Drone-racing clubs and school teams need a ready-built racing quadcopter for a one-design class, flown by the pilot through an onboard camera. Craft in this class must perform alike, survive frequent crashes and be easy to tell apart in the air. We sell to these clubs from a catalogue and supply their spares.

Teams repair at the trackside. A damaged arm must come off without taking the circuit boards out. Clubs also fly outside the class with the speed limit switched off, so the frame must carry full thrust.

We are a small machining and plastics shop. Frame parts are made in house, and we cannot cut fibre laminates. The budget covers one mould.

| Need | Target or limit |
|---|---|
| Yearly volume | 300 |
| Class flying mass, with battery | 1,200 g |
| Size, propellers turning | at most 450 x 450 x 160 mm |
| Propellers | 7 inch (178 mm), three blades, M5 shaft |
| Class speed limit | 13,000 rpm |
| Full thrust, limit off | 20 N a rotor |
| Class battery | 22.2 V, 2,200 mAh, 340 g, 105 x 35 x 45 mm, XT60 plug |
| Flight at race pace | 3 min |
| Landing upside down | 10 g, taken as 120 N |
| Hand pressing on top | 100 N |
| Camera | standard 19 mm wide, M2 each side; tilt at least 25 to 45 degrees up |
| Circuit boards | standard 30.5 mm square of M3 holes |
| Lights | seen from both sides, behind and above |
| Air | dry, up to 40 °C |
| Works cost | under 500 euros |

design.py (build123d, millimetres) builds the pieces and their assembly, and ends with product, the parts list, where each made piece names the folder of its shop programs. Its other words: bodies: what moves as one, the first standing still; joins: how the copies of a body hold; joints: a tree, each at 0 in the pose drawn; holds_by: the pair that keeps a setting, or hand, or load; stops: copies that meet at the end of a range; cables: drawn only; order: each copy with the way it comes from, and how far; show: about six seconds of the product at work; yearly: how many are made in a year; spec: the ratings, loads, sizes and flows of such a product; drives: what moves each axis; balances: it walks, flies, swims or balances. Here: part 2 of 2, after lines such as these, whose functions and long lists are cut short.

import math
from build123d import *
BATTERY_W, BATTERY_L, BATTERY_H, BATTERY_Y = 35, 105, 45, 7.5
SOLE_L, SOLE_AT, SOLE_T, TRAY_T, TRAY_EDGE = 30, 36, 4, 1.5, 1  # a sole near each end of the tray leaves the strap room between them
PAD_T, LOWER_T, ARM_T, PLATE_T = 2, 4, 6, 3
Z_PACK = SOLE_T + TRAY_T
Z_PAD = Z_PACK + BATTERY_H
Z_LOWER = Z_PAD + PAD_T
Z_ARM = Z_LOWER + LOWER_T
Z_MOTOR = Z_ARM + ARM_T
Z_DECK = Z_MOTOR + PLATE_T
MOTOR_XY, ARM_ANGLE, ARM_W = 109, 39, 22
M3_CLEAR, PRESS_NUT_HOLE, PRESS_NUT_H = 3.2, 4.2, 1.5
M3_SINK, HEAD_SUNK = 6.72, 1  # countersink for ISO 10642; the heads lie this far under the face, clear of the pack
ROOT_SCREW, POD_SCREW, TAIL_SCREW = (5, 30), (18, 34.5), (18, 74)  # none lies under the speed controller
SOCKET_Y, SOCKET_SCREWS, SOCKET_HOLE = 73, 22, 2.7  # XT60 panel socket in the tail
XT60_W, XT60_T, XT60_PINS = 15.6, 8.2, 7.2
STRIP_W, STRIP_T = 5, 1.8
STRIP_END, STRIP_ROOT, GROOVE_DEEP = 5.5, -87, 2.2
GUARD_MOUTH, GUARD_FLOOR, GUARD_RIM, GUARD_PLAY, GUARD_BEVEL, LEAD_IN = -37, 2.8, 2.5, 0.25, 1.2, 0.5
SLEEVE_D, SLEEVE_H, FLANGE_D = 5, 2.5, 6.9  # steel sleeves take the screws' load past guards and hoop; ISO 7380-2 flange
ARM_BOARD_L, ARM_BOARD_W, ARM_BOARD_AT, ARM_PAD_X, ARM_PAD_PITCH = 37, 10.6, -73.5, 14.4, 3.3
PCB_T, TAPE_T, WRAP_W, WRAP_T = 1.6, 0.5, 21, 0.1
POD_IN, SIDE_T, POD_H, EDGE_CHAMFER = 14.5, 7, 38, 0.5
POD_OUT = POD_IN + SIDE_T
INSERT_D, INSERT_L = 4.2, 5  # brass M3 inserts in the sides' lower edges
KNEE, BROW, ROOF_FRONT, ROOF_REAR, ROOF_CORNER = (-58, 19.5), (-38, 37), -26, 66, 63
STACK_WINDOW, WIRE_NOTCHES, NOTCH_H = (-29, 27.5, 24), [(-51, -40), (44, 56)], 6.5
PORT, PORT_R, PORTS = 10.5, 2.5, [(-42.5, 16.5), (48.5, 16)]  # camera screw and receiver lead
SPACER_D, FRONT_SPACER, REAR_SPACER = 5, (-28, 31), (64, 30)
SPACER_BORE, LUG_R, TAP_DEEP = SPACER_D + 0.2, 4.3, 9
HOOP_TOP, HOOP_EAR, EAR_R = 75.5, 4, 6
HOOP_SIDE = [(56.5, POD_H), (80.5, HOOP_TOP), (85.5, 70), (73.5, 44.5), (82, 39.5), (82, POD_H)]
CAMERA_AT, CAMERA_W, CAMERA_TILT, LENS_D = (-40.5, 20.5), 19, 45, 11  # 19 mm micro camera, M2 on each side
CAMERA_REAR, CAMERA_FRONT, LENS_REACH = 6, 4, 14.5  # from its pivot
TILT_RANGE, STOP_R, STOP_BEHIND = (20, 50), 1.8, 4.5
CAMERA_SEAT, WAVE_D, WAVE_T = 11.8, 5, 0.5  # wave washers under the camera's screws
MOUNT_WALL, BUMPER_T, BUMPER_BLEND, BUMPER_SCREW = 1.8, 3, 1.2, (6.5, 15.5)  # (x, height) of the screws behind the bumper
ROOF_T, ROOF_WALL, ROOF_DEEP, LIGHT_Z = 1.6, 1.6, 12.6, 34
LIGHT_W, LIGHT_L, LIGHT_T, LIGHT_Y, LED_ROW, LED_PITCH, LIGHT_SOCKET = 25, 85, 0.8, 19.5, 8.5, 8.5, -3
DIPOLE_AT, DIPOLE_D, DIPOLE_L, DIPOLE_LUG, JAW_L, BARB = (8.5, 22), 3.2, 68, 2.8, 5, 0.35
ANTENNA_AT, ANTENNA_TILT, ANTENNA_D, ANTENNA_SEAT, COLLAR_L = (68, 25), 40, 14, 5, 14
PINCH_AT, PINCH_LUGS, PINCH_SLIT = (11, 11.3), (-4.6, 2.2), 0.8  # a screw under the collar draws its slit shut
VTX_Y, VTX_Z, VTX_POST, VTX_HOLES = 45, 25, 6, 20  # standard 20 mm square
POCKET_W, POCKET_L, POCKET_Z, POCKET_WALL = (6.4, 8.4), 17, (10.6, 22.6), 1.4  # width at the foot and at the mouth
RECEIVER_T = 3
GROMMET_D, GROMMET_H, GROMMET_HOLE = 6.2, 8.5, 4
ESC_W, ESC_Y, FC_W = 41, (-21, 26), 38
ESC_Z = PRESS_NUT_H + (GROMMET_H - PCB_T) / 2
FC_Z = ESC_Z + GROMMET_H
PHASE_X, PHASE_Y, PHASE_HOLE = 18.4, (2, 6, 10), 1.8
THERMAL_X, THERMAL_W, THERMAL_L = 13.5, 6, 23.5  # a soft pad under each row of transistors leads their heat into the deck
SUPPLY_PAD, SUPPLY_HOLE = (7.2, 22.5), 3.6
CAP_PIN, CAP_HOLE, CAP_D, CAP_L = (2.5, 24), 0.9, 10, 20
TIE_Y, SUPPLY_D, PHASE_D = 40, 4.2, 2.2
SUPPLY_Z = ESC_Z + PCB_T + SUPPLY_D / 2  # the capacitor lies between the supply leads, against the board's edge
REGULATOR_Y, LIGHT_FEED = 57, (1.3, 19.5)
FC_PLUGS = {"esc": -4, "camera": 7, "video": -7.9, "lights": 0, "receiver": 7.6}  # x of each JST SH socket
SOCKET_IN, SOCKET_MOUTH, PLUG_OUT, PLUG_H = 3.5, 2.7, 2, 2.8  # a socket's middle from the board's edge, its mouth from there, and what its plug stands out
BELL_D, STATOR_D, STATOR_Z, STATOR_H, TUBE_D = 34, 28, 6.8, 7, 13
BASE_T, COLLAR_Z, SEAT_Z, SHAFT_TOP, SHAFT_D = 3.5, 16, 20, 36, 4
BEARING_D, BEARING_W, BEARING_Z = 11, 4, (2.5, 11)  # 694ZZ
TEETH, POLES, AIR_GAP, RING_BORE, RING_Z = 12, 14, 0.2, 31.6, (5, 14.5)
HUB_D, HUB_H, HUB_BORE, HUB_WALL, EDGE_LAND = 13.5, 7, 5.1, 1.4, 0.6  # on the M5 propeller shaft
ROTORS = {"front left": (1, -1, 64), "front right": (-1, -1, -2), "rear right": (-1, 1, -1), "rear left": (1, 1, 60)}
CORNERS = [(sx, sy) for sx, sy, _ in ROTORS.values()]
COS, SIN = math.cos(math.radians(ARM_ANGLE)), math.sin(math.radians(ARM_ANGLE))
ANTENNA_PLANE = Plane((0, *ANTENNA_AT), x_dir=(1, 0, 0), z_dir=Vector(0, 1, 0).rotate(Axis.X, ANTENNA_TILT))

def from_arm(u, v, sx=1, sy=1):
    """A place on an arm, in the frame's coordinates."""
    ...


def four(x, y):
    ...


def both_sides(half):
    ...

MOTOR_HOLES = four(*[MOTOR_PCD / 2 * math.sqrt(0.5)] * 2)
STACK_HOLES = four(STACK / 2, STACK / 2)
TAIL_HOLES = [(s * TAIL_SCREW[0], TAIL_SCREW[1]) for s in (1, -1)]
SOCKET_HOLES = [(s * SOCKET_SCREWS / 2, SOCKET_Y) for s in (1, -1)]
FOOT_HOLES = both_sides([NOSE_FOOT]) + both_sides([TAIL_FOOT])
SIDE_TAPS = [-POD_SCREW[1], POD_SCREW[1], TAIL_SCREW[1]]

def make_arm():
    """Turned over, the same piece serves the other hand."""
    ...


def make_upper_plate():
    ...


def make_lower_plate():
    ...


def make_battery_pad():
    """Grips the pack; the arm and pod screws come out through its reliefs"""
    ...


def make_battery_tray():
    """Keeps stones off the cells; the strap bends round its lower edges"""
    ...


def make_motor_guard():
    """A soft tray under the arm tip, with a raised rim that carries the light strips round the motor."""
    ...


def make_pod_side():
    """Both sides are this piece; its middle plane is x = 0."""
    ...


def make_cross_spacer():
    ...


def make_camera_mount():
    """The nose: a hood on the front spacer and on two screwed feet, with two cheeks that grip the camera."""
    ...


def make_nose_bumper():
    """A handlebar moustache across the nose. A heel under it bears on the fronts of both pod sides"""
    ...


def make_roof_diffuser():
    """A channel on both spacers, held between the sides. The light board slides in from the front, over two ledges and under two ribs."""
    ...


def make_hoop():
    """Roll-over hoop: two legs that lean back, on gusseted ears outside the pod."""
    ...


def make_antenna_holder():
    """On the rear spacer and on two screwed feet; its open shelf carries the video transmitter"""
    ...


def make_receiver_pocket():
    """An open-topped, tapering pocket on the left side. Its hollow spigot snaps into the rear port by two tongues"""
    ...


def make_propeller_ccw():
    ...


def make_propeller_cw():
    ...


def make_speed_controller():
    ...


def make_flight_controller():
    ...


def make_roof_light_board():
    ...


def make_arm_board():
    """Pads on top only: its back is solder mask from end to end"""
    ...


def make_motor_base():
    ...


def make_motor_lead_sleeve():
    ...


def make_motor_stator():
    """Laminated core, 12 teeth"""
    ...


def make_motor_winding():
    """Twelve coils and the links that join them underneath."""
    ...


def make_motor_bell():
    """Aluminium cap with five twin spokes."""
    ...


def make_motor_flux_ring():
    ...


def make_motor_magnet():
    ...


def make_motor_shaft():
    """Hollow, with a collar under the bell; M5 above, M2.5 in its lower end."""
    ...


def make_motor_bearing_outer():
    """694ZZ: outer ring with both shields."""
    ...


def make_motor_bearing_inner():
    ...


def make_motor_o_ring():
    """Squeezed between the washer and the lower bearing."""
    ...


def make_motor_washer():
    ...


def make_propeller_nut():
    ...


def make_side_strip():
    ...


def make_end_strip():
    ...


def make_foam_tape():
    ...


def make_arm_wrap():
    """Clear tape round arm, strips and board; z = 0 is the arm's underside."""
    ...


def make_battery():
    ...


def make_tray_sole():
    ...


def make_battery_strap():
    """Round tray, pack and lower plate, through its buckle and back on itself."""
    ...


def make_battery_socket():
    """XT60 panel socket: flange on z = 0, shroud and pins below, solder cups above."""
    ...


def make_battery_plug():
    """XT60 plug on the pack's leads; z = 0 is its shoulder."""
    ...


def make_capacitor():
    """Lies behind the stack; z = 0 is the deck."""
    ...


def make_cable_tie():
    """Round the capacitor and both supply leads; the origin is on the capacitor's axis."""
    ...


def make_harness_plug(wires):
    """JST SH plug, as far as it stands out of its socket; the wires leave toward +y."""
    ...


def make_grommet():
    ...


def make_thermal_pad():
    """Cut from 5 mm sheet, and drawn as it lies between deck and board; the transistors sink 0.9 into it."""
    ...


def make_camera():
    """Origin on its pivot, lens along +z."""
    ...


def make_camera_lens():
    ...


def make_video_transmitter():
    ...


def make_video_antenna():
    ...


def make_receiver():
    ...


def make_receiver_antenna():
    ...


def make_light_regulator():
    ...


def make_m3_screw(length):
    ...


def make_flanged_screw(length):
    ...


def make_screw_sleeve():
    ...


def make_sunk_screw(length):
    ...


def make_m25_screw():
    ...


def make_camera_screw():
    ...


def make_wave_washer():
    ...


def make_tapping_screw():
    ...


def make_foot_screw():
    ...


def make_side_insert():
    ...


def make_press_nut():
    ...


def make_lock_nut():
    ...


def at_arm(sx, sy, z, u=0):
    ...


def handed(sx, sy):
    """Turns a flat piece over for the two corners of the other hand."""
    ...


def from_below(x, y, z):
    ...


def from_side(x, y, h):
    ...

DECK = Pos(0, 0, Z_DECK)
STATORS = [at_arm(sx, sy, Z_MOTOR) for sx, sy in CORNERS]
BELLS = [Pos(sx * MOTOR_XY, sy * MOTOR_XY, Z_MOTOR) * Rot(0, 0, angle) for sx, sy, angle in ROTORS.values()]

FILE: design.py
CAMERA = DECK * Pos(0, *CAMERA_AT) * Rot(90 - CAMERA_TILT, 0, 0)
Z_STRIP, Z_HEADS = Z_ARM + ARM_T / 2, Z_LOWER + HEAD_SUNK
MOTOR_SEATS = [at_arm(*c, Z_ARM) * from_below(x, y, 0) for c in CORNERS for x, y in MOTOR_HOLES]
HOOP_SEATS = [from_side(s * POD_OUT, *REAR_SPACER) for s in (1, -1)]
# Each harness plug: wires, x, y of its socket's mouth, height, and the way in y that the wires leave
ESC_PLUG, FC_PLUG, ROOF_PLUG = ESC_Z + PCB_T + 1.5, FC_Z + PCB_T + 1.5, LIGHT_Z - 1.5
FC_MOUTH, ESC_MOUTH = FC_W / 2 - SOCKET_IN + SOCKET_MOUTH, ESC_Y[0] + SOCKET_IN - SOCKET_MOUTH
PLUGS = [(8, 0, ESC_MOUTH, ESC_PLUG, -1), (8, FC_PLUGS["esc"], -FC_MOUTH, FC_PLUG, -1), (6, FC_PLUGS["camera"], -FC_MOUTH, FC_PLUG, -1),
         (3, FC_PLUGS["lights"], FC_MOUTH, FC_PLUG, 1), (3, 0, LIGHT_SOCKET - SOCKET_MOUTH, ROOF_PLUG, -1),
         (4, FC_PLUGS["receiver"], FC_MOUTH, FC_PLUG, 1), (5, FC_PLUGS["video"], FC_MOUTH, FC_PLUG, 1)]
PLUG_PLACES = {n: [DECK * Pos(x, y, h) * Rot(0, 0, 90 - 90 * way) for wires, x, y, h, way in PLUGS if wires == n] for n in (3, 4, 5, 6, 8)}

if __name__ == "__main__":
    arm, guard, side, spacer = make_arm(), make_motor_guard(), make_pod_side(), make_cross_spacer()
    cw, ccw, prop_nut = make_propeller_cw(), make_propeller_ccw(), make_propeller_nut()
    base, sleeve, stator, winding = make_motor_base(), make_motor_lead_sleeve(), make_motor_stator(), make_motor_winding()
    bell, flux_ring, magnet, shaft = make_motor_bell(), make_motor_flux_ring(), make_motor_magnet(), make_motor_shaft()
    outer, inner, o_ring, washer = make_motor_bearing_outer(), make_motor_bearing_inner(), make_motor_o_ring(), make_motor_washer()
    side_strip, end_strip, arm_board, tape, wrap = make_side_strip(), make_end_strip(), make_arm_board(), make_foam_tape(), make_arm_wrap()
    grommet, press_nut, lock_nut, thermal_pad = make_grommet(), make_press_nut(), make_lock_nut(), make_thermal_pad()
    m3 = {length: make_m3_screw(length) for length in (10, 14)}
    flanged = {length: make_flanged_screw(length) for length in (12, 16)}
    plugs = {wires: make_harness_plug(wires) for wires in PLUG_PLACES}
    foot_screw, screw_sleeve = make_foot_screw(), make_screw_sleeve()
    side_insert, tray_sole = make_side_insert(), make_tray_sole()
    sunk = {length: make_sunk_screw(length) for length in (14, 20, 35)}
    m25, m2, tapping, wave = make_m25_screw(), make_camera_screw(), make_tapping_screw(), make_wave_washer()
    assembly = Compound(children=[
        Pos(0, 0, Z_LOWER) * make_lower_plate(),  # Lower plate-1
        *[at_arm(*c, Z_STRIP) * handed(*c) * Pos(0, 0, -ARM_T / 2) * arm for c in CORNERS],  # Arm
        Pos(0, 0, Z_MOTOR) * make_upper_plate(),  # Upper plate-1
        *[DECK * Pos(x, y) * press_nut for x, y in STACK_HOLES + four(*ROOT_SCREW)],  # Press nut
        *[from_below(x, y, Z_HEADS) * sunk[35] for x, y in STACK_HOLES],  # Stack screw
        *[from_below(x, y, Z_HEADS) * sunk[14] for x, y in four(*ROOT_SCREW)],  # Root screw
        *[from_below(x, y, Z_HEADS) * sunk[20] for x, y in four(*POD_SCREW)],  # Pod screw
        *[from_below(x, y, Z_MOTOR) * m3[10] for x, y in TAIL_HOLES],  # Tail screw
        *[at_arm(*c, Z_ARM - GUARD_FLOOR) * guard for c in CORNERS],  # Motor guard
        *[place * screw_sleeve for place in MOTOR_SEATS + HOOP_SEATS],  # Screw sleeve
        *[place * Pos(0, 0, SLEEVE_H) * flanged[12] for place in MOTOR_SEATS],  # Motor screw
        *[place * base for place in STATORS],  # Motor base
        *[place * sleeve for place in STATORS],  # Motor lead sleeve
        *[place * stator for place in STATORS],  # Motor stator
        *[place * winding for place in STATORS],  # Motor winding
        *[place * Pos(0, 0, z) * outer for place in STATORS for z in BEARING_Z],  # Motor bearing outer ring
        *[place * Pos(0, 0, z) * inner for place in BELLS for z in BEARING_Z],  # Motor bearing inner ring
        *[place * Rot(0, 0, -9) * bell for place in BELLS],  # Motor bell
        *[place * flux_ring for place in BELLS],  # Motor flux ring
        *[place * Rot(0, 0, k * 360 / POLES) * magnet for place in BELLS for k in range(POLES)],  # Motor magnet
        *[place * shaft for place in BELLS],  # Motor shaft
        *[place * o_ring for place in BELLS],  # Motor O-ring
        *[place * washer for place in BELLS],  # Motor washer
        *[place * from_below(0, 0, BEARING_Z[0] - 1.3) * m25 for place in BELLS],  # Motor shaft screw
        *[place * Pos(0, 0, SEAT_Z) * cw for place in BELLS[0::2]],  # Propeller CW
        *[place * Pos(0, 0, SEAT_Z) * ccw for place in BELLS[1::2]],  # Propeller CCW
        *[place * Pos(0, 0, SEAT_Z + HUB_H) * prop_nut for place in BELLS],  # Propeller nut
        *[Pos(0, 0, Z_STRIP) * Rot(0, 0, turn) * side_strip for turn in (0, 180)],  # Side LED strip
        *[at_arm(*c, Z_STRIP) * handed(*c) * end_strip for c in CORNERS],  # End LED strip
        *[at_arm(*c, Z_MOTOR, ARM_BOARD_AT) * tape for c in CORNERS],  # Foam tape
        *[at_arm(*c, Z_MOTOR + TAPE_T, ARM_BOARD_AT) * arm_board for c in CORNERS],  # Arm board
        *[at_arm(*c, Z_ARM, ARM_BOARD_AT) * wrap for c in CORNERS],  # Arm wrap
        *[DECK * Pos(x, y, PRESS_NUT_H + k * GROMMET_H) * grommet for k in (0, 1) for x, y in STACK_HOLES],  # Grommet
        *[DECK * Pos(s * THERMAL_X, 0) * thermal_pad for s in (1, -1)],  # Thermal pad
        DECK * Pos(0, 0, ESC_Z) * make_speed_controller(),  # Speed controller-1
        DECK * make_capacitor(),  # Capacitor-1
        DECK * Pos(0, TIE_Y, SUPPLY_Z) * make_cable_tie(),  # Cable tie-1
        DECK * Pos(0, 0, FC_Z) * make_flight_controller(),  # Flight controller-1
        *[DECK * Pos(x, y, PRESS_NUT_H + 2 * GROMMET_H) * lock_nut for x, y in STACK_HOLES],  # Stack nut
        DECK * Pos(0, REGULATOR_Y) * make_light_regulator(),  # Light regulator-1
        DECK * Pos(0, SOCKET_Y) * make_battery_socket(),  # Battery socket-1
        *[from_below(x, y, Z_MOTOR) * m25 for x, y in SOCKET_HOLES],  # Socket screw
        *[DECK * Pos(s * POD_SCREW[0], 0) * side for s in (1, -1)],  # Pod side
        *[DECK * Pos(s * POD_SCREW[0], y) * side_insert for s in (1, -1) for y in SIDE_TAPS],  # Side insert
        *[from_side(-POD_IN, *place) * Pos(0, 0, -2 * POD_IN) * spacer for place in (FRONT_SPACER, REAR_SPACER)],  # Cross spacer
        *[from_side(s * POD_OUT, *FRONT_SPACER) * m3[14] for s in (1, -1)],  # Side screw
        *[place * Pos(0, 0, SLEEVE_H) * flanged[16] for place in HOOP_SEATS],  # Hoop screw
        *[from_below(x, y, Z_MOTOR) * foot_screw for x, y in FOOT_HOLES],  # Foot screw
        DECK * make_camera_mount(),  # Camera mount-1
        DECK * make_nose_bumper(),  # Nose bumper-1
        *[DECK * Pos(x, KNEE[0] + MOUNT_WALL, h) * Rot(-90, 0, 0) * tapping for x, h in both_sides([BUMPER_SCREW])],  # Bumper screw
        CAMERA * make_camera(),  # Camera-1
        CAMERA * make_camera_lens(),  # Camera lens-1
        *[from_side(s * CAMERA_SEAT, *CAMERA_AT) * wave for s in (1, -1)],  # Wave washer
        *[from_side(s * (CAMERA_SEAT + WAVE_T), *CAMERA_AT) * m2 for s in (1, -1)],  # Camera screw
        DECK * make_roof_diffuser(),  # Roof diffuser-1
        DECK * Pos(0, LIGHT_Y, LIGHT_Z) * make_roof_light_board(),  # Roof light board-1
        DECK * make_hoop(),  # Hoop-1
        DECK * make_antenna_holder(),  # Antenna holder-1
        DECK * ANTENNA_PLANE.offset(ANTENNA_SEAT).location * make_video_antenna(),  # Video antenna-1
        DECK * ANTENNA_PLANE.location * Pos(PINCH_LUGS[1], *PINCH_AT) * Rot(0, 90, 0) * tapping,  # Collar screw-1
        DECK * Pos(0, VTX_Y, VTX_Z) * make_video_transmitter(),  # Video transmitter-1
        *[DECK * Pos(x, VTX_Y + y, VTX_Z + 1.2) * tapping for x, y in four(VTX_HOLES / 2, VTX_HOLES / 2)],  # Transmitter screw
        DECK * make_receiver_pocket(),  # Receiver pocket-1
        DECK * Pos(POD_OUT + POCKET_W[0] / 2, PORTS[1][0], POCKET_Z[0] + POCKET_WALL) * make_receiver(),  # Receiver-1
        DECK * Pos(0, *DIPOLE_AT) * make_receiver_antenna(),  # Receiver antenna-1
        *[place * plugs[3] for place in PLUG_PLACES[3]],  # Three-way plug
        *[place * plugs[4] for place in PLUG_PLACES[4]],  # Four-way plug
        *[place * plugs[5] for place in PLUG_PLACES[5]],  # Five-way plug
        *[place * plugs[6] for place in PLUG_PLACES[6]],  # Six-way plug
        *[place * plugs[8] for place in PLUG_PLACES[8]],  # Eight-way plug
        Pos(0, 0, Z_PAD) * make_battery_pad(),  # Battery pad-1
        Pos(0, BATTERY_Y, Z_PACK) * make_battery(),  # Battery-1
        Pos(0, BATTERY_Y, SOLE_T) * make_battery_tray(),  # Battery tray-1
        *[Pos(0, BATTERY_Y + s * SOLE_AT, 0) * tray_sole for s in (-1, 1)],  # Tray sole
        Pos(0, 0, 0) * make_battery_strap(),  # Battery strap-1
        DECK * Pos(0, SOCKET_Y, -8) * make_battery_plug(),  # Battery plug-1
    ])

# ---------------------------------------------------------------- Product


def copies(name, count):
    return [f"{name}-{k + 1}" for k in range(count)]


def share(name, corner, each=1):
    """The copies of a piece that belong to one corner."""
    return [f"{name}-{corner * each + k + 1}" for k in range(each)]


def tapped(d, pitch, a, b, male=False):
    return {"male": male, "d": d, "pitch": pitch, "from": list(a), "to": list(b)}


def made(folder, material, finish, **more):
    return {"folder": folder, "material": material, "finish": finish, **more}


def bought(name, material, finish, grams, **more):
    return {"bought": name, "material": material, "finish": finish, "grams": grams, **more}


MOTOR = "brushless outrunner motor 2807, 1300 KV, 6S, 38 A, M5 shaft"
CAMERA_UNIT = "FPV micro camera 19 mm, 5 V 0.6 W"
ARM_ALLOY, PLATE_ALLOY = "aluminium 7075-T6", "aluminium 6061-T6"
PRINT = "PA12"
BLACK, STEEL, TEAL = "#1d1e21 plastic", "blackened steel", "#0aa088 clear plastic"

PIECES = {
    "Arm": made("arm", ARM_ALLOY, "black anodised"),
    "Upper plate": made("upper_plate", PLATE_ALLOY, "black anodised"),
    "Lower plate": made("lower_plate", PLATE_ALLOY, "aluminium"),
    "Battery pad": made("battery_pad", "rubber", "black rubber"),
    "Battery tray": made("battery_tray", PLATE_ALLOY, "black anodised"),
    "Motor guard": made("motor_guard", "TPU", "#25272c plastic"),
    "Pod side": made("pod_side", PRINT, BLACK),
    "Cross spacer": made("cross_spacer", "aluminium 6061-T6", "aluminium",
                         threads=[tapped(3, 0.5, (0, 0, 0), (0, 0, TAP_DEEP)), tapped(3, 0.5, (0, 0, 2 * POD_IN), (0, 0, 2 * POD_IN - TAP_DEEP))]),
    "Camera mount": made("camera_mount", PRINT, BLACK),
    "Nose bumper": made("nose_bumper", PRINT, "#25272c plastic"),
    "Roof diffuser": made("roof_diffuser", PRINT, "#ff9f52 plastic"),  # undyed, milky; the colour is that of its light
    "Hoop": made("hoop", PRINT, BLACK),
    "Antenna holder": made("antenna_holder", PRINT, BLACK),
    "Receiver pocket": made("receiver_pocket", PRINT, BLACK),
    "Speed controller": made("speed_controller", "FR4", "black"),
    "Flight controller": made("flight_controller", "FR4", "black"),
    "Roof light board": made("roof_light_board", "FR4", "white"),
    "Arm board": made("arm_board", "FR4", "black"),
    "Propeller CW": bought("three-blade racing propeller 7 x 4, clockwise, 5 mm bore", "PC", TEAL, 7.5),
    "Propeller CCW": bought("three-blade racing propeller 7 x 4, anticlockwise, 5 mm bore", "PC", TEAL, 7.5),
    "Motor base": bought(MOTOR, "aluminium 7075", "black anodised", 4.5, threads=[tapped(3, 0.5, (x, y, 0), (x, y, BASE_T)) for x, y in MOTOR_HOLES]),
    "Motor lead sleeve": bought(MOTOR, "polyolefin", BLACK, 0.3),
    "Motor stator": bought(MOTOR, "electrical steel", "#3d5a48 paint", 13),
    "Motor winding": bought(MOTOR, "copper", "copper", 10),
    "Motor bearing outer ring": bought(MOTOR, "bearing steel", "steel", 1.2),
    "Motor bearing inner ring": bought(MOTOR, "bearing steel", "steel", 0.5),
    "Motor bell": bought(MOTOR, "aluminium 7075", "#34322f paint", 3.8),
    "Motor flux ring": bought(MOTOR, "steel", "blackened steel", 9),
    "Motor magnet": bought(MOTOR, "neodymium", "nickel", 0.55),
    "Motor shaft": bought(MOTOR, "titanium", "nickel", 1.7, threads=[tapped(5, 0.8, (0, 0, SEAT_Z), (0, 0, SHAFT_TOP), True), tapped(2.5, 0.45, (0, 0, 1.7), (0, 0, 9))]),
    "Motor O-ring": bought(MOTOR, "rubber NBR", "black rubber", 0.02),
    "Motor washer": bought(MOTOR, "brass", "brass", 0.1),
    "Motor shaft screw": bought(MOTOR, "steel", "steel", 0.3, threads=[tapped(2.5, 0.45, (0, 0, 0), (0, 0, -6), True)]),
    "Propeller nut": bought("flanged nylon-insert lock nut M5, aluminium", "aluminium 7075", "#c8323c paint", 0.7, threads=[tapped(5, 0.8, (0, 0, 0), (0, 0, 6.5))]),
    "Side LED strip": bought("flexible COB LED strip 5 mm, 5 V 2.5 W, self-adhesive, 305 long", "silicone", "#f7f6b4 plastic", 4),
    "End LED strip": bought("flexible COB LED strip 5 mm, 5 V 0.8 W, self-adhesive, 97 long", "silicone", "#f7f6b4 plastic", 1.3),
    "Foam tape": bought("double-sided foam tape 10 x 0.5", "foam", "black rubber", 0.1),
    "Arm wrap": bought("clear adhesive tape 21 wide", "PET", "clear", 0.2, flexible=True),
    "Grommet": bought("M3 vibration grommet for a 4 mm hole in a 1.6 mm board", "silicone", "black rubber", 0.15),
    "Thermal pad": bought("thermal gap pad 6 x 23.5 x 5, 6 W/mK, insulating, self-adhesive", "silicone", "black rubber", 2.2),
    "Capacitor": bought("low-ESR electrolytic capacitor 680 uF 35 V, 10 x 20", "aluminium", "#20242c plastic", 2.6),
    "Cable tie": bought("cable tie 2.5 x 100, nylon, 80 N", "PA6", BLACK, 0.3, flexible=True),
    "Light regulator": bought("step-down regulator module, 6S (36 V at most) to 5 V 3 A, on adhesive tape", "FR4", BLACK, 2.5),
    "Battery socket": bought("XT60 panel socket with two M2.5 brass nuts, 60 A, 120 A for 10 s", "PA6", "#e8b820 plastic", 5, threads=[tapped(2.5, 0.45, (s * SOCKET_SCREWS / 2, 0, 0), (s * SOCKET_SCREWS / 2, 0, 4)) for s in (1, -1)]),
    "Battery plug": bought("XT60 plug, 60 A, 120 A for 10 s", "PA6", "#e8b820 plastic", 4),
    "Battery": bought("lithium polymer battery pack 6S 22.2 V 2200 mAh 100C", "PVC", "#4a3a3c plastic", 340),
    "Battery strap": bought("hook-and-loop battery strap 20 x 250", "fabric", "black fabric", 6),
    "Tray sole": bought("closed-cell EVA foam 32 x 30 x 4, self-adhesive", "foam", "black rubber", 0.6),
    "Camera": bought(CAMERA_UNIT, "ABS", BLACK, 8, threads=[tapped(2, 0.4, (s * CAMERA_W / 2, 0, 0), (s * (CAMERA_W / 2 - 4.5), 0, 0)) for s in (1, -1)]),
    "Camera lens": bought(CAMERA_UNIT, "glass", "#10131c plastic", 0.05),
    "Video transmitter": bought("5.8 GHz video transmitter 200 mW with pit mode, 20 x 20, 7 to 26 V 2 W", "FR4", "#8c9094 paint", 6),
    "Video antenna": bought("5.8 GHz circular stub antenna with coaxial lead", "PC", "#2f7fd0 plastic", 3),
    "Receiver": bought("2.4 GHz control receiver, 5 V 0.3 W, in heat-shrink", "FR4", BLACK, 1),
    "Receiver antenna": bought("2.4 GHz dipole antenna with coaxial lead", "PVC", BLACK, 1.3),
    "Three-way plug": bought("JST SH plug SHR-03V-S-B", "PBT", "white plastic", 0.05),
    "Four-way plug": bought("JST SH plug SHR-04V-S-B", "PBT", "white plastic", 0.06),
    "Five-way plug": bought("JST SH plug SHR-05V-S-B", "PBT", "white plastic", 0.07),
    "Six-way plug": bought("JST SH plug SHR-06V-S-B", "PBT", "white plastic", 0.08),
    "Eight-way plug": bought("JST SH plug SHR-08V-S-B", "PBT", "white plastic", 0.1),
    "Stack screw": bought("countersunk socket screw M3x35, 10.9, threaded to the head", "steel", STEEL, 1.7, threads=[tapped(3, 0.5, (0, 0, -2), (0, 0, -35), True)]),
    "Motor screw": bought("flanged button head screw M3x12, ISO 7380-2, 10.9", "steel", STEEL, 0.85, threads=[tapped(3, 0.5, (0, 0, 0), (0, 0, -12), True)]),
    "Hoop screw": bought("flanged button head screw M3x16, ISO 7380-2, 10.9", "steel", STEEL, 1, threads=[tapped(3, 0.5, (0, 0, 0), (0, 0, -16), True)]),
    "Screw sleeve": bought("plain spacer sleeve 3.2 x 5 x 2.5", "steel", "zinc steel", 0.23),
    "Side insert": bought("brass heat-set insert M3, 4.2 x 5", "brass", "brass", 0.3, threads=[tapped(3, 0.5, (0, 0, 0), (0, 0, INSERT_L))]),
    "Press nut": {"bought": "CLINCH M3"},
    "Stack nut": {"bought": "ISO10511 M3"},
    "Root screw": {"bought": "ISO10642 M3x14", "finish": STEEL},
    "Pod screw": {"bought": "ISO10642 M3x20", "finish": STEEL},
    "Tail screw": {"bought": "ISO7380 M3x10", "finish": STEEL},
    "Side screw": {"bought": "ISO7380 M3x14", "finish": STEEL},
    "Socket screw": {"bought": "ISO7380 M2.5x6", "finish": STEEL},
    "Camera screw": {"bought": "ISO4762 M2x6"},
    "Wave washer": {"bought": "DIN137 M2"},
    "Transmitter screw": {"bought": "TAPPING 2.2x6.5"},
    "Bumper screw": {"bought": "TAPPING 2.2x6.5"},
    "Collar screw": {"bought": "TAPPING 2.2x6.5"},
    "Foot screw": {"bought": "TAPPING 2.9x9.5"},
}

MOTOR_FIXED = {"Motor base": 1, "Motor lead sleeve": 1, "Motor stator": 1, "Motor winding": 1, "Motor bearing outer ring": 2}
MOTOR_TURNING = {"Motor bell": 1, "Motor flux ring": 1, "Motor magnet": POLES, "Motor shaft": 1, "Motor bearing inner ring": 2,
                 "Motor O-ring": 1, "Motor washer": 1, "Motor shaft screw": 1}
PROPELLERS = ["Propeller CW-1", "Propeller CCW-1", "Propeller CW-2", "Propeller CCW-2"]


def motor_parts(corner, parts):
    return [c for name, each in parts.items() for c in share(name, corner, each)]


def step(names, way, travel=40):
    return {"put": names if isinstance(names, list) else [names], "from": list(way), "travel": travel}


ABOVE, BELOW, LEFT, RIGHT, FRONT, REAR = (0, 0, 1), (0, 0, -1), (1, 0, 0), (-1, 0, 0), (0, -1, 0), (0, 1, 0)


def board_with_grommets(name, board, grommets):
    return {"group": name, "steps": [{"put": [board]}, step(grommets, ABOVE, 10)]}


ORDER = [
    {"put": ["Lower plate-1"]},
    *[step(arm_copy, ABOVE) for arm_copy in copies("Arm", 4)],
    {"group": "deck", "steps": [{"put": ["Upper plate-1"]}, step(copies("Press nut", 8), ABOVE), step("Battery socket-1", ABOVE), step(copies("Socket screw", 2), BELOW)]},
    step("@deck", ABOVE),
    step(copies("Root screw", 4) + copies("Stack screw", 4), BELOW),
    step(copies("Motor guard", 4), BELOW),
    step(copies("Screw sleeve", 16), BELOW),
    *[step(motor_parts(k, MOTOR_FIXED | MOTOR_TURNING), ABOVE) for k in range(4)],
    step(copies("Motor screw", 16), BELOW),
    step(copies("Foam tape", 4), ABOVE),
    step(copies("Arm board", 4), ABOVE),
    step("Side LED strip-1", LEFT, 60),
    step("Side LED strip-2", RIGHT, 60),
    *[step(f"End LED strip-{k + 1}", (-sx * SIN, sy * COS, 0), 25) for k, (sx, sy) in enumerate(CORNERS)],
    {"put": copies("Arm wrap", 4), "in_place": "wound"},
    step("Light regulator-1", ABOVE),
    step(copies("Thermal pad", 2), ABOVE),
    board_with_grommets("power stage", "Speed controller-1", copies("Grommet", 8)[:4]),
    step("@power stage", ABOVE),
    step("Capacitor-1", ABOVE),
    {"put": ["Cable tie-1"], "in_place": "tied"},
    board_with_grommets("control stage", "Flight controller-1", copies("Grommet", 8)[4:]),
    step("@control stage", ABOVE),
    step(copies("Stack nut", 4), ABOVE),
    step(copies("Eight-way plug", 2), FRONT, 10),
    # The pod is built up on the deck. Every harness is plugged in while it is open, and the sides go on last; either side comes off by itself
    step(["Three-way plug-1", "Four-way plug-1", "Five-way plug-1"], REAR, 6),
    step("Six-way plug-1", FRONT, 10),
    {"group": "tail", "steps": [{"put": ["Antenna holder-1"]}, step("Video transmitter-1", ABOVE), step(copies("Transmitter screw", 4), ABOVE),
                                step("Video antenna-1", ANTENNA_PLANE.z_dir), step("Collar screw-1", LEFT)]},
    step("@tail", ABOVE),
    step(copies("Foot screw", 4)[2:], BELOW),
    {"group": "roof", "steps": [{"put": ["Roof diffuser-1"]}, step("Roof light board-1", FRONT, 100), step("Three-way plug-2", FRONT, 30),
                                step("Receiver antenna-1", BELOW, 15)]},
    step("@roof", ABOVE, 25),
    step("Cross spacer-2", LEFT),
    {"group": "nose", "steps": [{"put": ["Camera mount-1"]}, step("Nose bumper-1", FRONT), step(copies("Bumper screw", 2), REAR),
                                step(["Camera-1", "Camera lens-1"], (0, 1, -1)),
                                step("Wave washer-1", LEFT), step("Camera screw-1", LEFT), step("Wave washer-2", RIGHT), step("Camera screw-2", RIGHT)]},
    step("@nose", FRONT),
    step("Cross spacer-1", LEFT),
    step(copies("Foot screw", 2), BELOW),
    {"group": "left side", "steps": [{"put": ["Pod side-1"]}, step(copies("Side insert", 6)[:3], BELOW, 10), step("Receiver pocket-1", LEFT), step("Receiver-1", ABOVE)]},
    step("@left side", LEFT, 25),
    {"group": "right side", "steps": [{"put": ["Pod side-2"]}, step(copies("Side insert", 6)[3:], BELOW, 10)]},
    step("@right side", RIGHT, 25),
    step("Side screw-1", LEFT),
    step("Side screw-2", RIGHT),
    step("Hoop-1", ABOVE),
    *[step(name, way) for k, way in enumerate((LEFT, RIGHT), 1) for name in (f"Screw sleeve-{16 + k}", f"Hoop screw-{k}")],
    step(copies("Pod screw", 4) + copies("Tail screw", 2), BELOW),
    step(PROPELLERS, ABOVE),
    step(copies("Propeller nut", 4), ABOVE),
    step("Battery pad-1", BELOW),
    step("Battery-1", BELOW),
    {"group": "tray", "steps": [{"put": ["Battery tray-1"]}, step(copies("Tray sole", 2), BELOW)]},
    step("@tray", BELOW),
    {"put": ["Battery strap-1"], "in_place": "threaded"},
    step("Battery plug-1", BELOW),
]

THREADLOCKED = [  # medium strength: a key undoes them
    *[(name, f"Motor base-{k + 1}") for k in range(4) for name in share("Motor screw", k, 4)],
    *zip(copies("Motor shaft screw", 4), copies("Motor shaft", 4)),
    *zip(copies("Root screw", 4), copies("Press nut", 8)[4:]),
    *zip(copies("Pod screw", 4) + copies("Tail screw", 2), [f"Side insert-{k}" for k in (1, 4, 5, 2, 3, 6)]),
    *[(name, "Cross spacer-1") for name in copies("Side screw", 2)],
    *[(name, "Cross spacer-2") for name in copies("Hoop screw", 2)],
    *[(name, "Battery socket-1") for name in copies("Socket screw", 2)],
]
JOINS = [
    *[[nut, "Upper plate-1", "press"] for nut in copies("Press nut", 8)],
    *[[f"Side insert-{k + 1}", f"Pod side-{k // 3 + 1}", "press"] for k in range(6)],
    *[[a, b, "glue"] for a, b in THREADLOCKED],
    ["Capacitor-1", "Speed controller-1", "solder"],
    ["Cable tie-1", "Capacitor-1", "tie"],
    # Their own adhesive backing, or double-sided tape: each peels off
    *[[f"{a}-{k}", f"{b}-{k}", "glue"] for k in (1, 2, 3, 4) for a, b in (("Foam tape", "Arm"), ("Arm board", "Foam tape"), ("End LED strip", "Arm"), ("Arm wrap", "Arm"))],
    *[[f"Side LED strip-{strip}", f"Arm-{k}", "glue"] for strip, k in ((1, 1), (1, 4), (2, 2), (2, 3))],
    *[[name, "Upper plate-1", "glue"] for name in ("Light regulator-1", *copies("Thermal pad", 2))],
    ["Roof light board-1", "Roof diffuser-1", "glue"],
    ["Receiver-1", "Receiver pocket-1", "glue"],
    ["Battery pad-1", "Lower plate-1", "glue"],
    *[[name, "Battery tray-1", "glue"] for name in copies("Tray sole", 2)],
    ["Video antenna-1", "Antenna holder-1", "clamp"],
    ["Receiver pocket-1", "Pod side-1", "snap"],
    ["Receiver antenna-1", "Roof diffuser-1", "snap"],
    # Drawn tight through its buckle and closed by hook and loop
    ["Battery strap-1", "Battery-1", "tie"],
    ["Battery strap-1", "Battery tray-1", "tie"],
    ["Battery strap-1", "Lower plate-1", "tie"],
    ["Battery plug-1", "Battery socket-1", "press"],  # held by its sprung contacts and pulled out by hand
]


def cable(d, colour, *points, body="frame"):
    """Through points (x, y, height above the deck), each with its direction or else along its neighbours."""
    places = [Vector(p[:3]) for p in points]
    through = []
    for k, (point, place) in enumerate(zip(points, places)):
        way = Vector(point[3]) if len(point) > 3 else places[min(k + 1, len(places) - 1)] - places[max(k - 1, 0)]
        through.append([body if k == 0 else "frame", [round(v, 2) for v in place + Vector(0, 0, Z_DECK)], [round(v, 3) for v in way.normalized()]])
    return {"d": d, "finish": colour if colour == "tin" else f"{colour} rubber", "through": through}


def phase_leads(sx, sy):
    """Three 18 AWG leads from the motor to its arm board, and three on to the speed controller; their tinned ends lie flat on the pads."""
    inward, pad = (-sx * COS, -sy * SIN, 0), TAPE_T + PCB_T + PHASE_D / 2 - PLATE_T
    notch, board = sum(WIRE_NOTCHES[sy > 0]) / 2 * sy, ESC_Z + PCB_T + PHASE_D / 2
    leads = []
    for k, y in zip((1, 0, -1), PHASE_Y):
        v, lane, tier = k * ARM_PAD_PITCH, sx * (8.8 - k * PHASE_D), (k + 1) * (PHASE_D + 0.05)
        outer, inner = ([(*from_arm(ARM_BOARD_AT + end * (ARM_PAD_X + du), v, sx, sy), pad, inward) for du in (2 * end, -2 * end)] for end in (1, -1))
        if sy < 0:  # side by side, under the camera mount's cheek
            inside = [(sx * 17, -notch - 2.4 * k, 1.8, (-sx, 0, 0.05)), (lane, -34, 5.5 + 0.3 * tier, (0, 1, 0.5))]
        else:  # one above another, beside the supply lead
            inside = [(sx * 16, notch + 2.4 * k, 1.8 + 0.5 * tier, (-sx, -0.5, 0.1)), (sx * 13, 36, 4.5 + tier, (0, -1, 0.35))]
        inside += [(sx * 14.5, sy * 25, board + 1.3 + tier, (0.6 * sx, -sy, 0)), (sx * 20.2, sy * 15.5, board + 0.8 + tier, (0, -sy, -0.15)),  # outside the grommet
                   (sx * PHASE_X, sy * y, board, (-0.4 * sx, -sy, -0.3 - 0.2 * tier))]
        leads += [cable(PHASE_D, "black", (*from_arm(-26, 2.6 * k, sx, sy), 2 - PLATE_T, inward), (*from_arm(-44, 2.9 * k - 2, sx, sy), 1.3 - PLATE_T, inward), outer[0]),
                  cable(PHASE_D, "tin", *outer), cable(PHASE_D, "tin", *inner),
                  cable(PHASE_D, "black", inner[1], (*from_arm(ARM_BOARD_AT - ARM_PAD_X - 8, 0.9 * v + 1, sx, sy), 1.4), *inside)]
    return leads


def light_leads(sx, sy):
    """The rear strips are fed from the regulator; links under the arms pass the supply on to the side and front strips."""
    leads, edge, sole = [], (ARM_W + STRIP_T) / 2, -PLATE_T - ARM_T
    for k, colour in enumerate(("red", "black")):
        u, flat, across = -48 - 2.5 * k, sole - 0.5, (sx * SIN, -sy * COS, 0)
        leads.append(cable(1, colour, (*from_arm(u, edge, sx, sy), sole + 0.5, (-sx * COS, -sy * SIN, -0.7)), (*from_arm(u - 5, edge - 5, sx, sy), flat, across),
                           (*from_arm(u - 5, 5 - edge, sx, sy), flat, across), (*from_arm(u, -edge, sx, sy), sole + 0.5, (sx * COS, sy * SIN, 0.7))))
        if sy > 0:
            leads.append(cable(1.4, colour, (sx * 6, REGULATOR_Y - 2, 2.4 - 1.4 * k, (sx, 0, 0)), (sx * 18, 54.6, 2.5 - 1.4 * k, (sx, 0, 0)),
                               (sx * (28 - 1.5 * k), 57.5 + 1.2 * k, 2.2 - 1.3 * k, (sx, 0.8, -0.3 - 0.5 * k)),
                               (*from_arm(STRIP_ROOT, edge + 0.6, sx, sy), -PLATE_T - 1.8 - 2 * k, (sx * COS, sy * SIN, -0.8))))
    return leads

def supply_leads(side, colour):
    """12 AWG from pack to plug, in a loop that lets the plug out, and from socket to speed controller; 24 AWG on to the light regulator."""
    pin, (px, py), (fx, fy) = side * XT60_PINS / 2, SUPPLY_PAD, LIGHT_FEED
    return [
        cable(SUPPLY_D, colour, (pin, BATTERY_Y + BATTERY_L / 2, -54, REAR), (pin, SOCKET_Y + 5, -38, ABOVE), (pin, SOCKET_Y, -17, ABOVE)),
        cable(SUPPLY_D, colour, (pin, SOCKET_Y - 1.8, SUPPLY_Z, FRONT), (side * px, ESC_Y[1] + CAP_L, SUPPLY_Z, FRONT), (side * px, py, SUPPLY_Z, FRONT)),
        cable(1.2, colour, (side * fx, fy, ESC_Z - 0.6, (0, 1, -0.5)), (side * 0.8, 28, 1.4, REAR), (side * 0.8, REGULATOR_Y - 8, 1.2, REAR)),
    ]


def harness(colours, *points, body="frame", flat=False):
    """28 AWG wires side by side in x, at the 1 mm pitch of their plugs; flat: it lies level, and bends sideways."""
    wires = []
    for k, colour in enumerate(colours):
        beside = [(Vector(p[3]).cross(Vector(ABOVE)).normalized() if flat else Vector(LEFT)) * (k - (len(colours) - 1) / 2) for p in points]
        wires.append(cable(0.8, colour, *[(*(Vector(p[:3]) + by), p[3]) for p, by in zip(points, beside)], body=body))
    return wires


def out_of_plug(socket, way):
    """A harness leaves one of the flight controller's sockets toward the front (-1) or the rear (1)."""
    return [(FC_PLUGS[socket], way * y, FC_PLUG, (0, way, 0)) for y in (FC_MOUTH, FC_MOUTH + PLUG_OUT + 1)]


def into_plug(socket, way):
    return [(x, y, h, (0, -way, 0)) for x, y, h, _ in reversed(out_of_plug(socket, way))]


RECEIVER_BACK, (PORT_Y, PORT_H) = POD_OUT + (POCKET_W[0] - RECEIVER_T) / 2, PORTS[1]
CAMERA_BACK = Vector(0, *CAMERA_AT) + Vector(0, CAMERA_REAR, 0).rotate(Axis.X, -CAMERA_TILT)
VIDEO_X, ROOF_MOUTH = FC_PLUGS["video"], LIGHT_SOCKET - SOCKET_MOUTH

# Rails
#   22.2 V (25.2 V full): pack, XT60, 12 AWG, speed controller; 10 A in hover, 37 A at the speed limit, 120 A for seconds.
#     As in every racer this rail has no fuse and the pack no protection board: voltage, charge used and link are written into the video
#     and sounded by the buzzer, loss of the link disarms, and pulling the plug cuts everything. The pack is charged off the craft; its
#     balance lead is left out
#     24 ceramic capacitors at the bridges, the 680 uF can and a 26 V suppressor hold the rail down. The bridges' heat goes through two
#     thermal pads (2.4 K/W together) into the deck, and on into the arms under the propellers.
#   22.2 V branches, fused on the speed controller: 1 A to the flight controller (0.4 A drawn), 2 A to the light regulator (0.5 A drawn).
#   10 V 0.1 A and 3.3 V 0.05 A: on the speed controller, for its gate drivers and microcontrollers.
#   9 V 0.6 A: on the flight controller, for the transmitter alone (0.22 A; 0.08 A in pit mode, until the craft is armed).
#   5 V 1.5 A: on the flight controller, for the camera and, through a resettable fuse, the roof board (0.22 A in orange, 0.48 A in full white).
#   4.6 V from that rail or from USB, by two diodes: receiver, buzzer, and 3.3 V 0.2 A for processor, inertial sensor and display chip.
#   5 V 3 A: light regulator, for the six strips (1.7 A).
# Loads
#   Motors 1 to 4: a three-phase bridge each on the speed controller, 18 AWG by way of the arm boards; position from back EMF, braking by the bridge.
#   Speed controller: eight wires to the flight controller (battery, ground, current, spare, four two-way throttle lines).
#   Camera: six wires to the flight controller (5 V, ground, video, video ground, two spare). Transmitter: five (9 V, ground, video ground, video, control).
#   Receiver: four (supply, ground, two serial). Roof board: three (5 V, ground, data). Both antennas: coaxial leads.
#   No two harnesses have the same size of plug, so none fits the socket of another.
#   Each of these harnesses has a keyed JST SH plug, and a loop that lets its unit be held beside its place and plugged in there
CABLES = [
    *[lead for corner in CORNERS for lead in phase_leads(*corner) + light_leads(*corner)],
    *supply_leads(1, "red"),
    *supply_leads(-1, "black"),
    *harness(["red", "black", "yellow", "white", "blue", "green", "orange", "grey"], (0, ESC_MOUTH, ESC_PLUG, FRONT), (0, ESC_MOUTH - PLUG_OUT, ESC_PLUG, FRONT),
             (FC_PLUGS["esc"] / 2, -26.5, (ESC_PLUG + FC_PLUG) / 2, (-0.4, 0, 1)), *into_plug("esc", -1)),
    *harness(["red", "black", "yellow", "brown", "white", "grey"], (*CAMERA_BACK, (0, 1, -1)), (0, -34, 11.5, BELOW), (0, -39, 7, FRONT), (0, -48, 6.6, FRONT), (0, -51, 3.8, BELOW),
             (0, -48, 1, REAR), (2, -36, 1.2, REAR), (3.4, -29.5, 10, ABOVE), *into_plug("camera", -1), body="camera"),
    *harness(["red", "black", "brown", "yellow", "green"], (0, VTX_Y - 13, VTX_Z + 2.6, FRONT), (VIDEO_X, 17, 31, FRONT), (VIDEO_X, 3, 31, FRONT), (VIDEO_X, 0, 28, BELOW),
             (VIDEO_X, 3, 25, REAR), (VIDEO_X, 21, 23.6, (0, 1, -0.2)), (VIDEO_X, 24.8, 20, BELOW), *into_plug("video", 1)),
    *harness(["red", "black", "white", "blue"], (RECEIVER_BACK, PORT_Y, PORT_H, RIGHT), (-3, PORT_Y, PORT_H, RIGHT), (-9, PORT_Y - 6, PORT_H, FRONT),
             (-3, PORT_Y - 12, PORT_H, LEFT), (1.6, PORT_Y - 12, PORT_H, LEFT), (FC_PLUGS["receiver"], PORT_Y - 18, PORT_H, FRONT), *into_plug("receiver", 1), flat=True),
    *harness(["green", "black", "red"], *out_of_plug("lights", 1), (0, 24.8, 20, ABOVE), (0, 21, 23.8, (0, -1, 0.2)), (0, 8, 25.5, FRONT), (0, -16, 25.5, FRONT),
             (0, -19.5, 29, ABOVE), (0, -16, ROOF_PLUG, REAR), (0, ROOF_MOUTH, ROOF_PLUG, REAR)),
    cable(1.1, "grey", (RECEIVER_BACK, PORT_Y, PORT_H + 1.6, RIGHT), (2, PORT_Y, PORT_H + 1.6, RIGHT), (-3, PORT_Y - 6, PORT_H + 1.6, FRONT), (4, 30, 18.2, (0.3, -1, 0.2)),
          (4, 19, DIPOLE_AT[1] - 0.5, (-0.3, -1, 0.1)), (0, DIPOLE_AT[0] + DIPOLE_D / 2, DIPOLE_AT[1], FRONT)),
    cable(1.1, "grey", (0, VTX_Y + 12.6, VTX_Z + 2.4, (0, 1, -1.2)), (0, 64, 23.2, REAR), (0, *ANTENNA_AT, ANTENNA_PLANE.z_dir),
          (*ANTENNA_PLANE.offset(ANTENNA_SEAT + 1).origin, ANTENNA_PLANE.z_dir)),
]


def spin(turns):
    """Diagonal rotors turn the same way."""
    return {name: 360 * turns * sx * sy for name, (sx, sy, _) in ROTORS.items()}


product = {
    "name": "7-inch spec-class FPV racing quadcopter",
    "yearly": 300,
    "pieces": PIECES,
    "bodies": {
        "frame": ["Lower plate-1"],
        **{f"{name} rotor": motor_parts(k, MOTOR_TURNING) + [PROPELLERS[k], f"Propeller nut-{k + 1}"] for k, name in enumerate(ROTORS)},
        "camera": ["Camera-1", "Camera lens-1", *copies("Camera screw", 2)],
    },
    "joins": JOINS,
    "joints": [
        *[{"name": name, "type": "hinge", "on": "frame", "moves": f"{name} rotor", "at": [sx * MOTOR_XY, sy * MOTOR_XY, Z_MOTOR + STATOR_Z], "axis": [0, 0, 1]}
          for name, (sx, sy, _) in ROTORS.items()],
        {"name": "camera tilt", "type": "hinge", "on": "frame", "moves": "camera", "at": [0, CAMERA_AT[0], Z_DECK + CAMERA_AT[1]], "axis": [-1, 0, 0],
         "range": [tilt - CAMERA_TILT for tilt in TILT_RANGE], "holds_by": ["Camera-1", "Camera mount-1"]},
    ],
    "stops": [{"joint": "camera tilt", "at": tilt - CAMERA_TILT, "between": ["Camera-1", "Camera mount-1"]} for tilt in TILT_RANGE],
    # 1300 rpm/V is 0.0073 N m/A: 25 A rated, 38 A peak; the firmware limits the speed to 13,000 rpm.
    "drives": [{"joint": name, "by": [f"Motor stator-{k + 1}", f"Motor flux ring-{k + 1}"], "rated": 0.18, "peak": 0.28, "speed": 78000} for k, name in enumerate(ROTORS)],
    "balances": True,
    "cables": CABLES,
    "order": ORDER,
    "show": [
        {"light": True, "seconds": 0.5},
        {"move": {"camera tilt": -20}, "seconds": 0.8},
        {"move": {"camera tilt": 0, **spin(1)}, "seconds": 1.4},
        {"move": spin(9), "seconds": 3.3, "steady": True},
    ],
    # The class's flying mass; sliding the pack in its strap trims the balance. Loads: each rotor's thrust without the speed limit, a 10 g landing on the hoop, and a hand on the roof
    "spec": {"grams": 1200, "volts": 22.2, "run_hours": 0.05,
             "loads": [*[{"on": name, "newtons": 20, "way": [0, 0, 1]} for name in copies("Motor base", 4)],
                       {"on": "Hoop-1", "newtons": 120, "way": [0, 0, -1], "at": [0, HOOP_SIDE[1][0], Z_DECK + HOOP_TOP]},
                       {"on": "Roof diffuser-1", "newtons": 100, "way": [0, 0, -1], "at": [0, LIGHT_Y, Z_DECK + POD_H]}]},
}
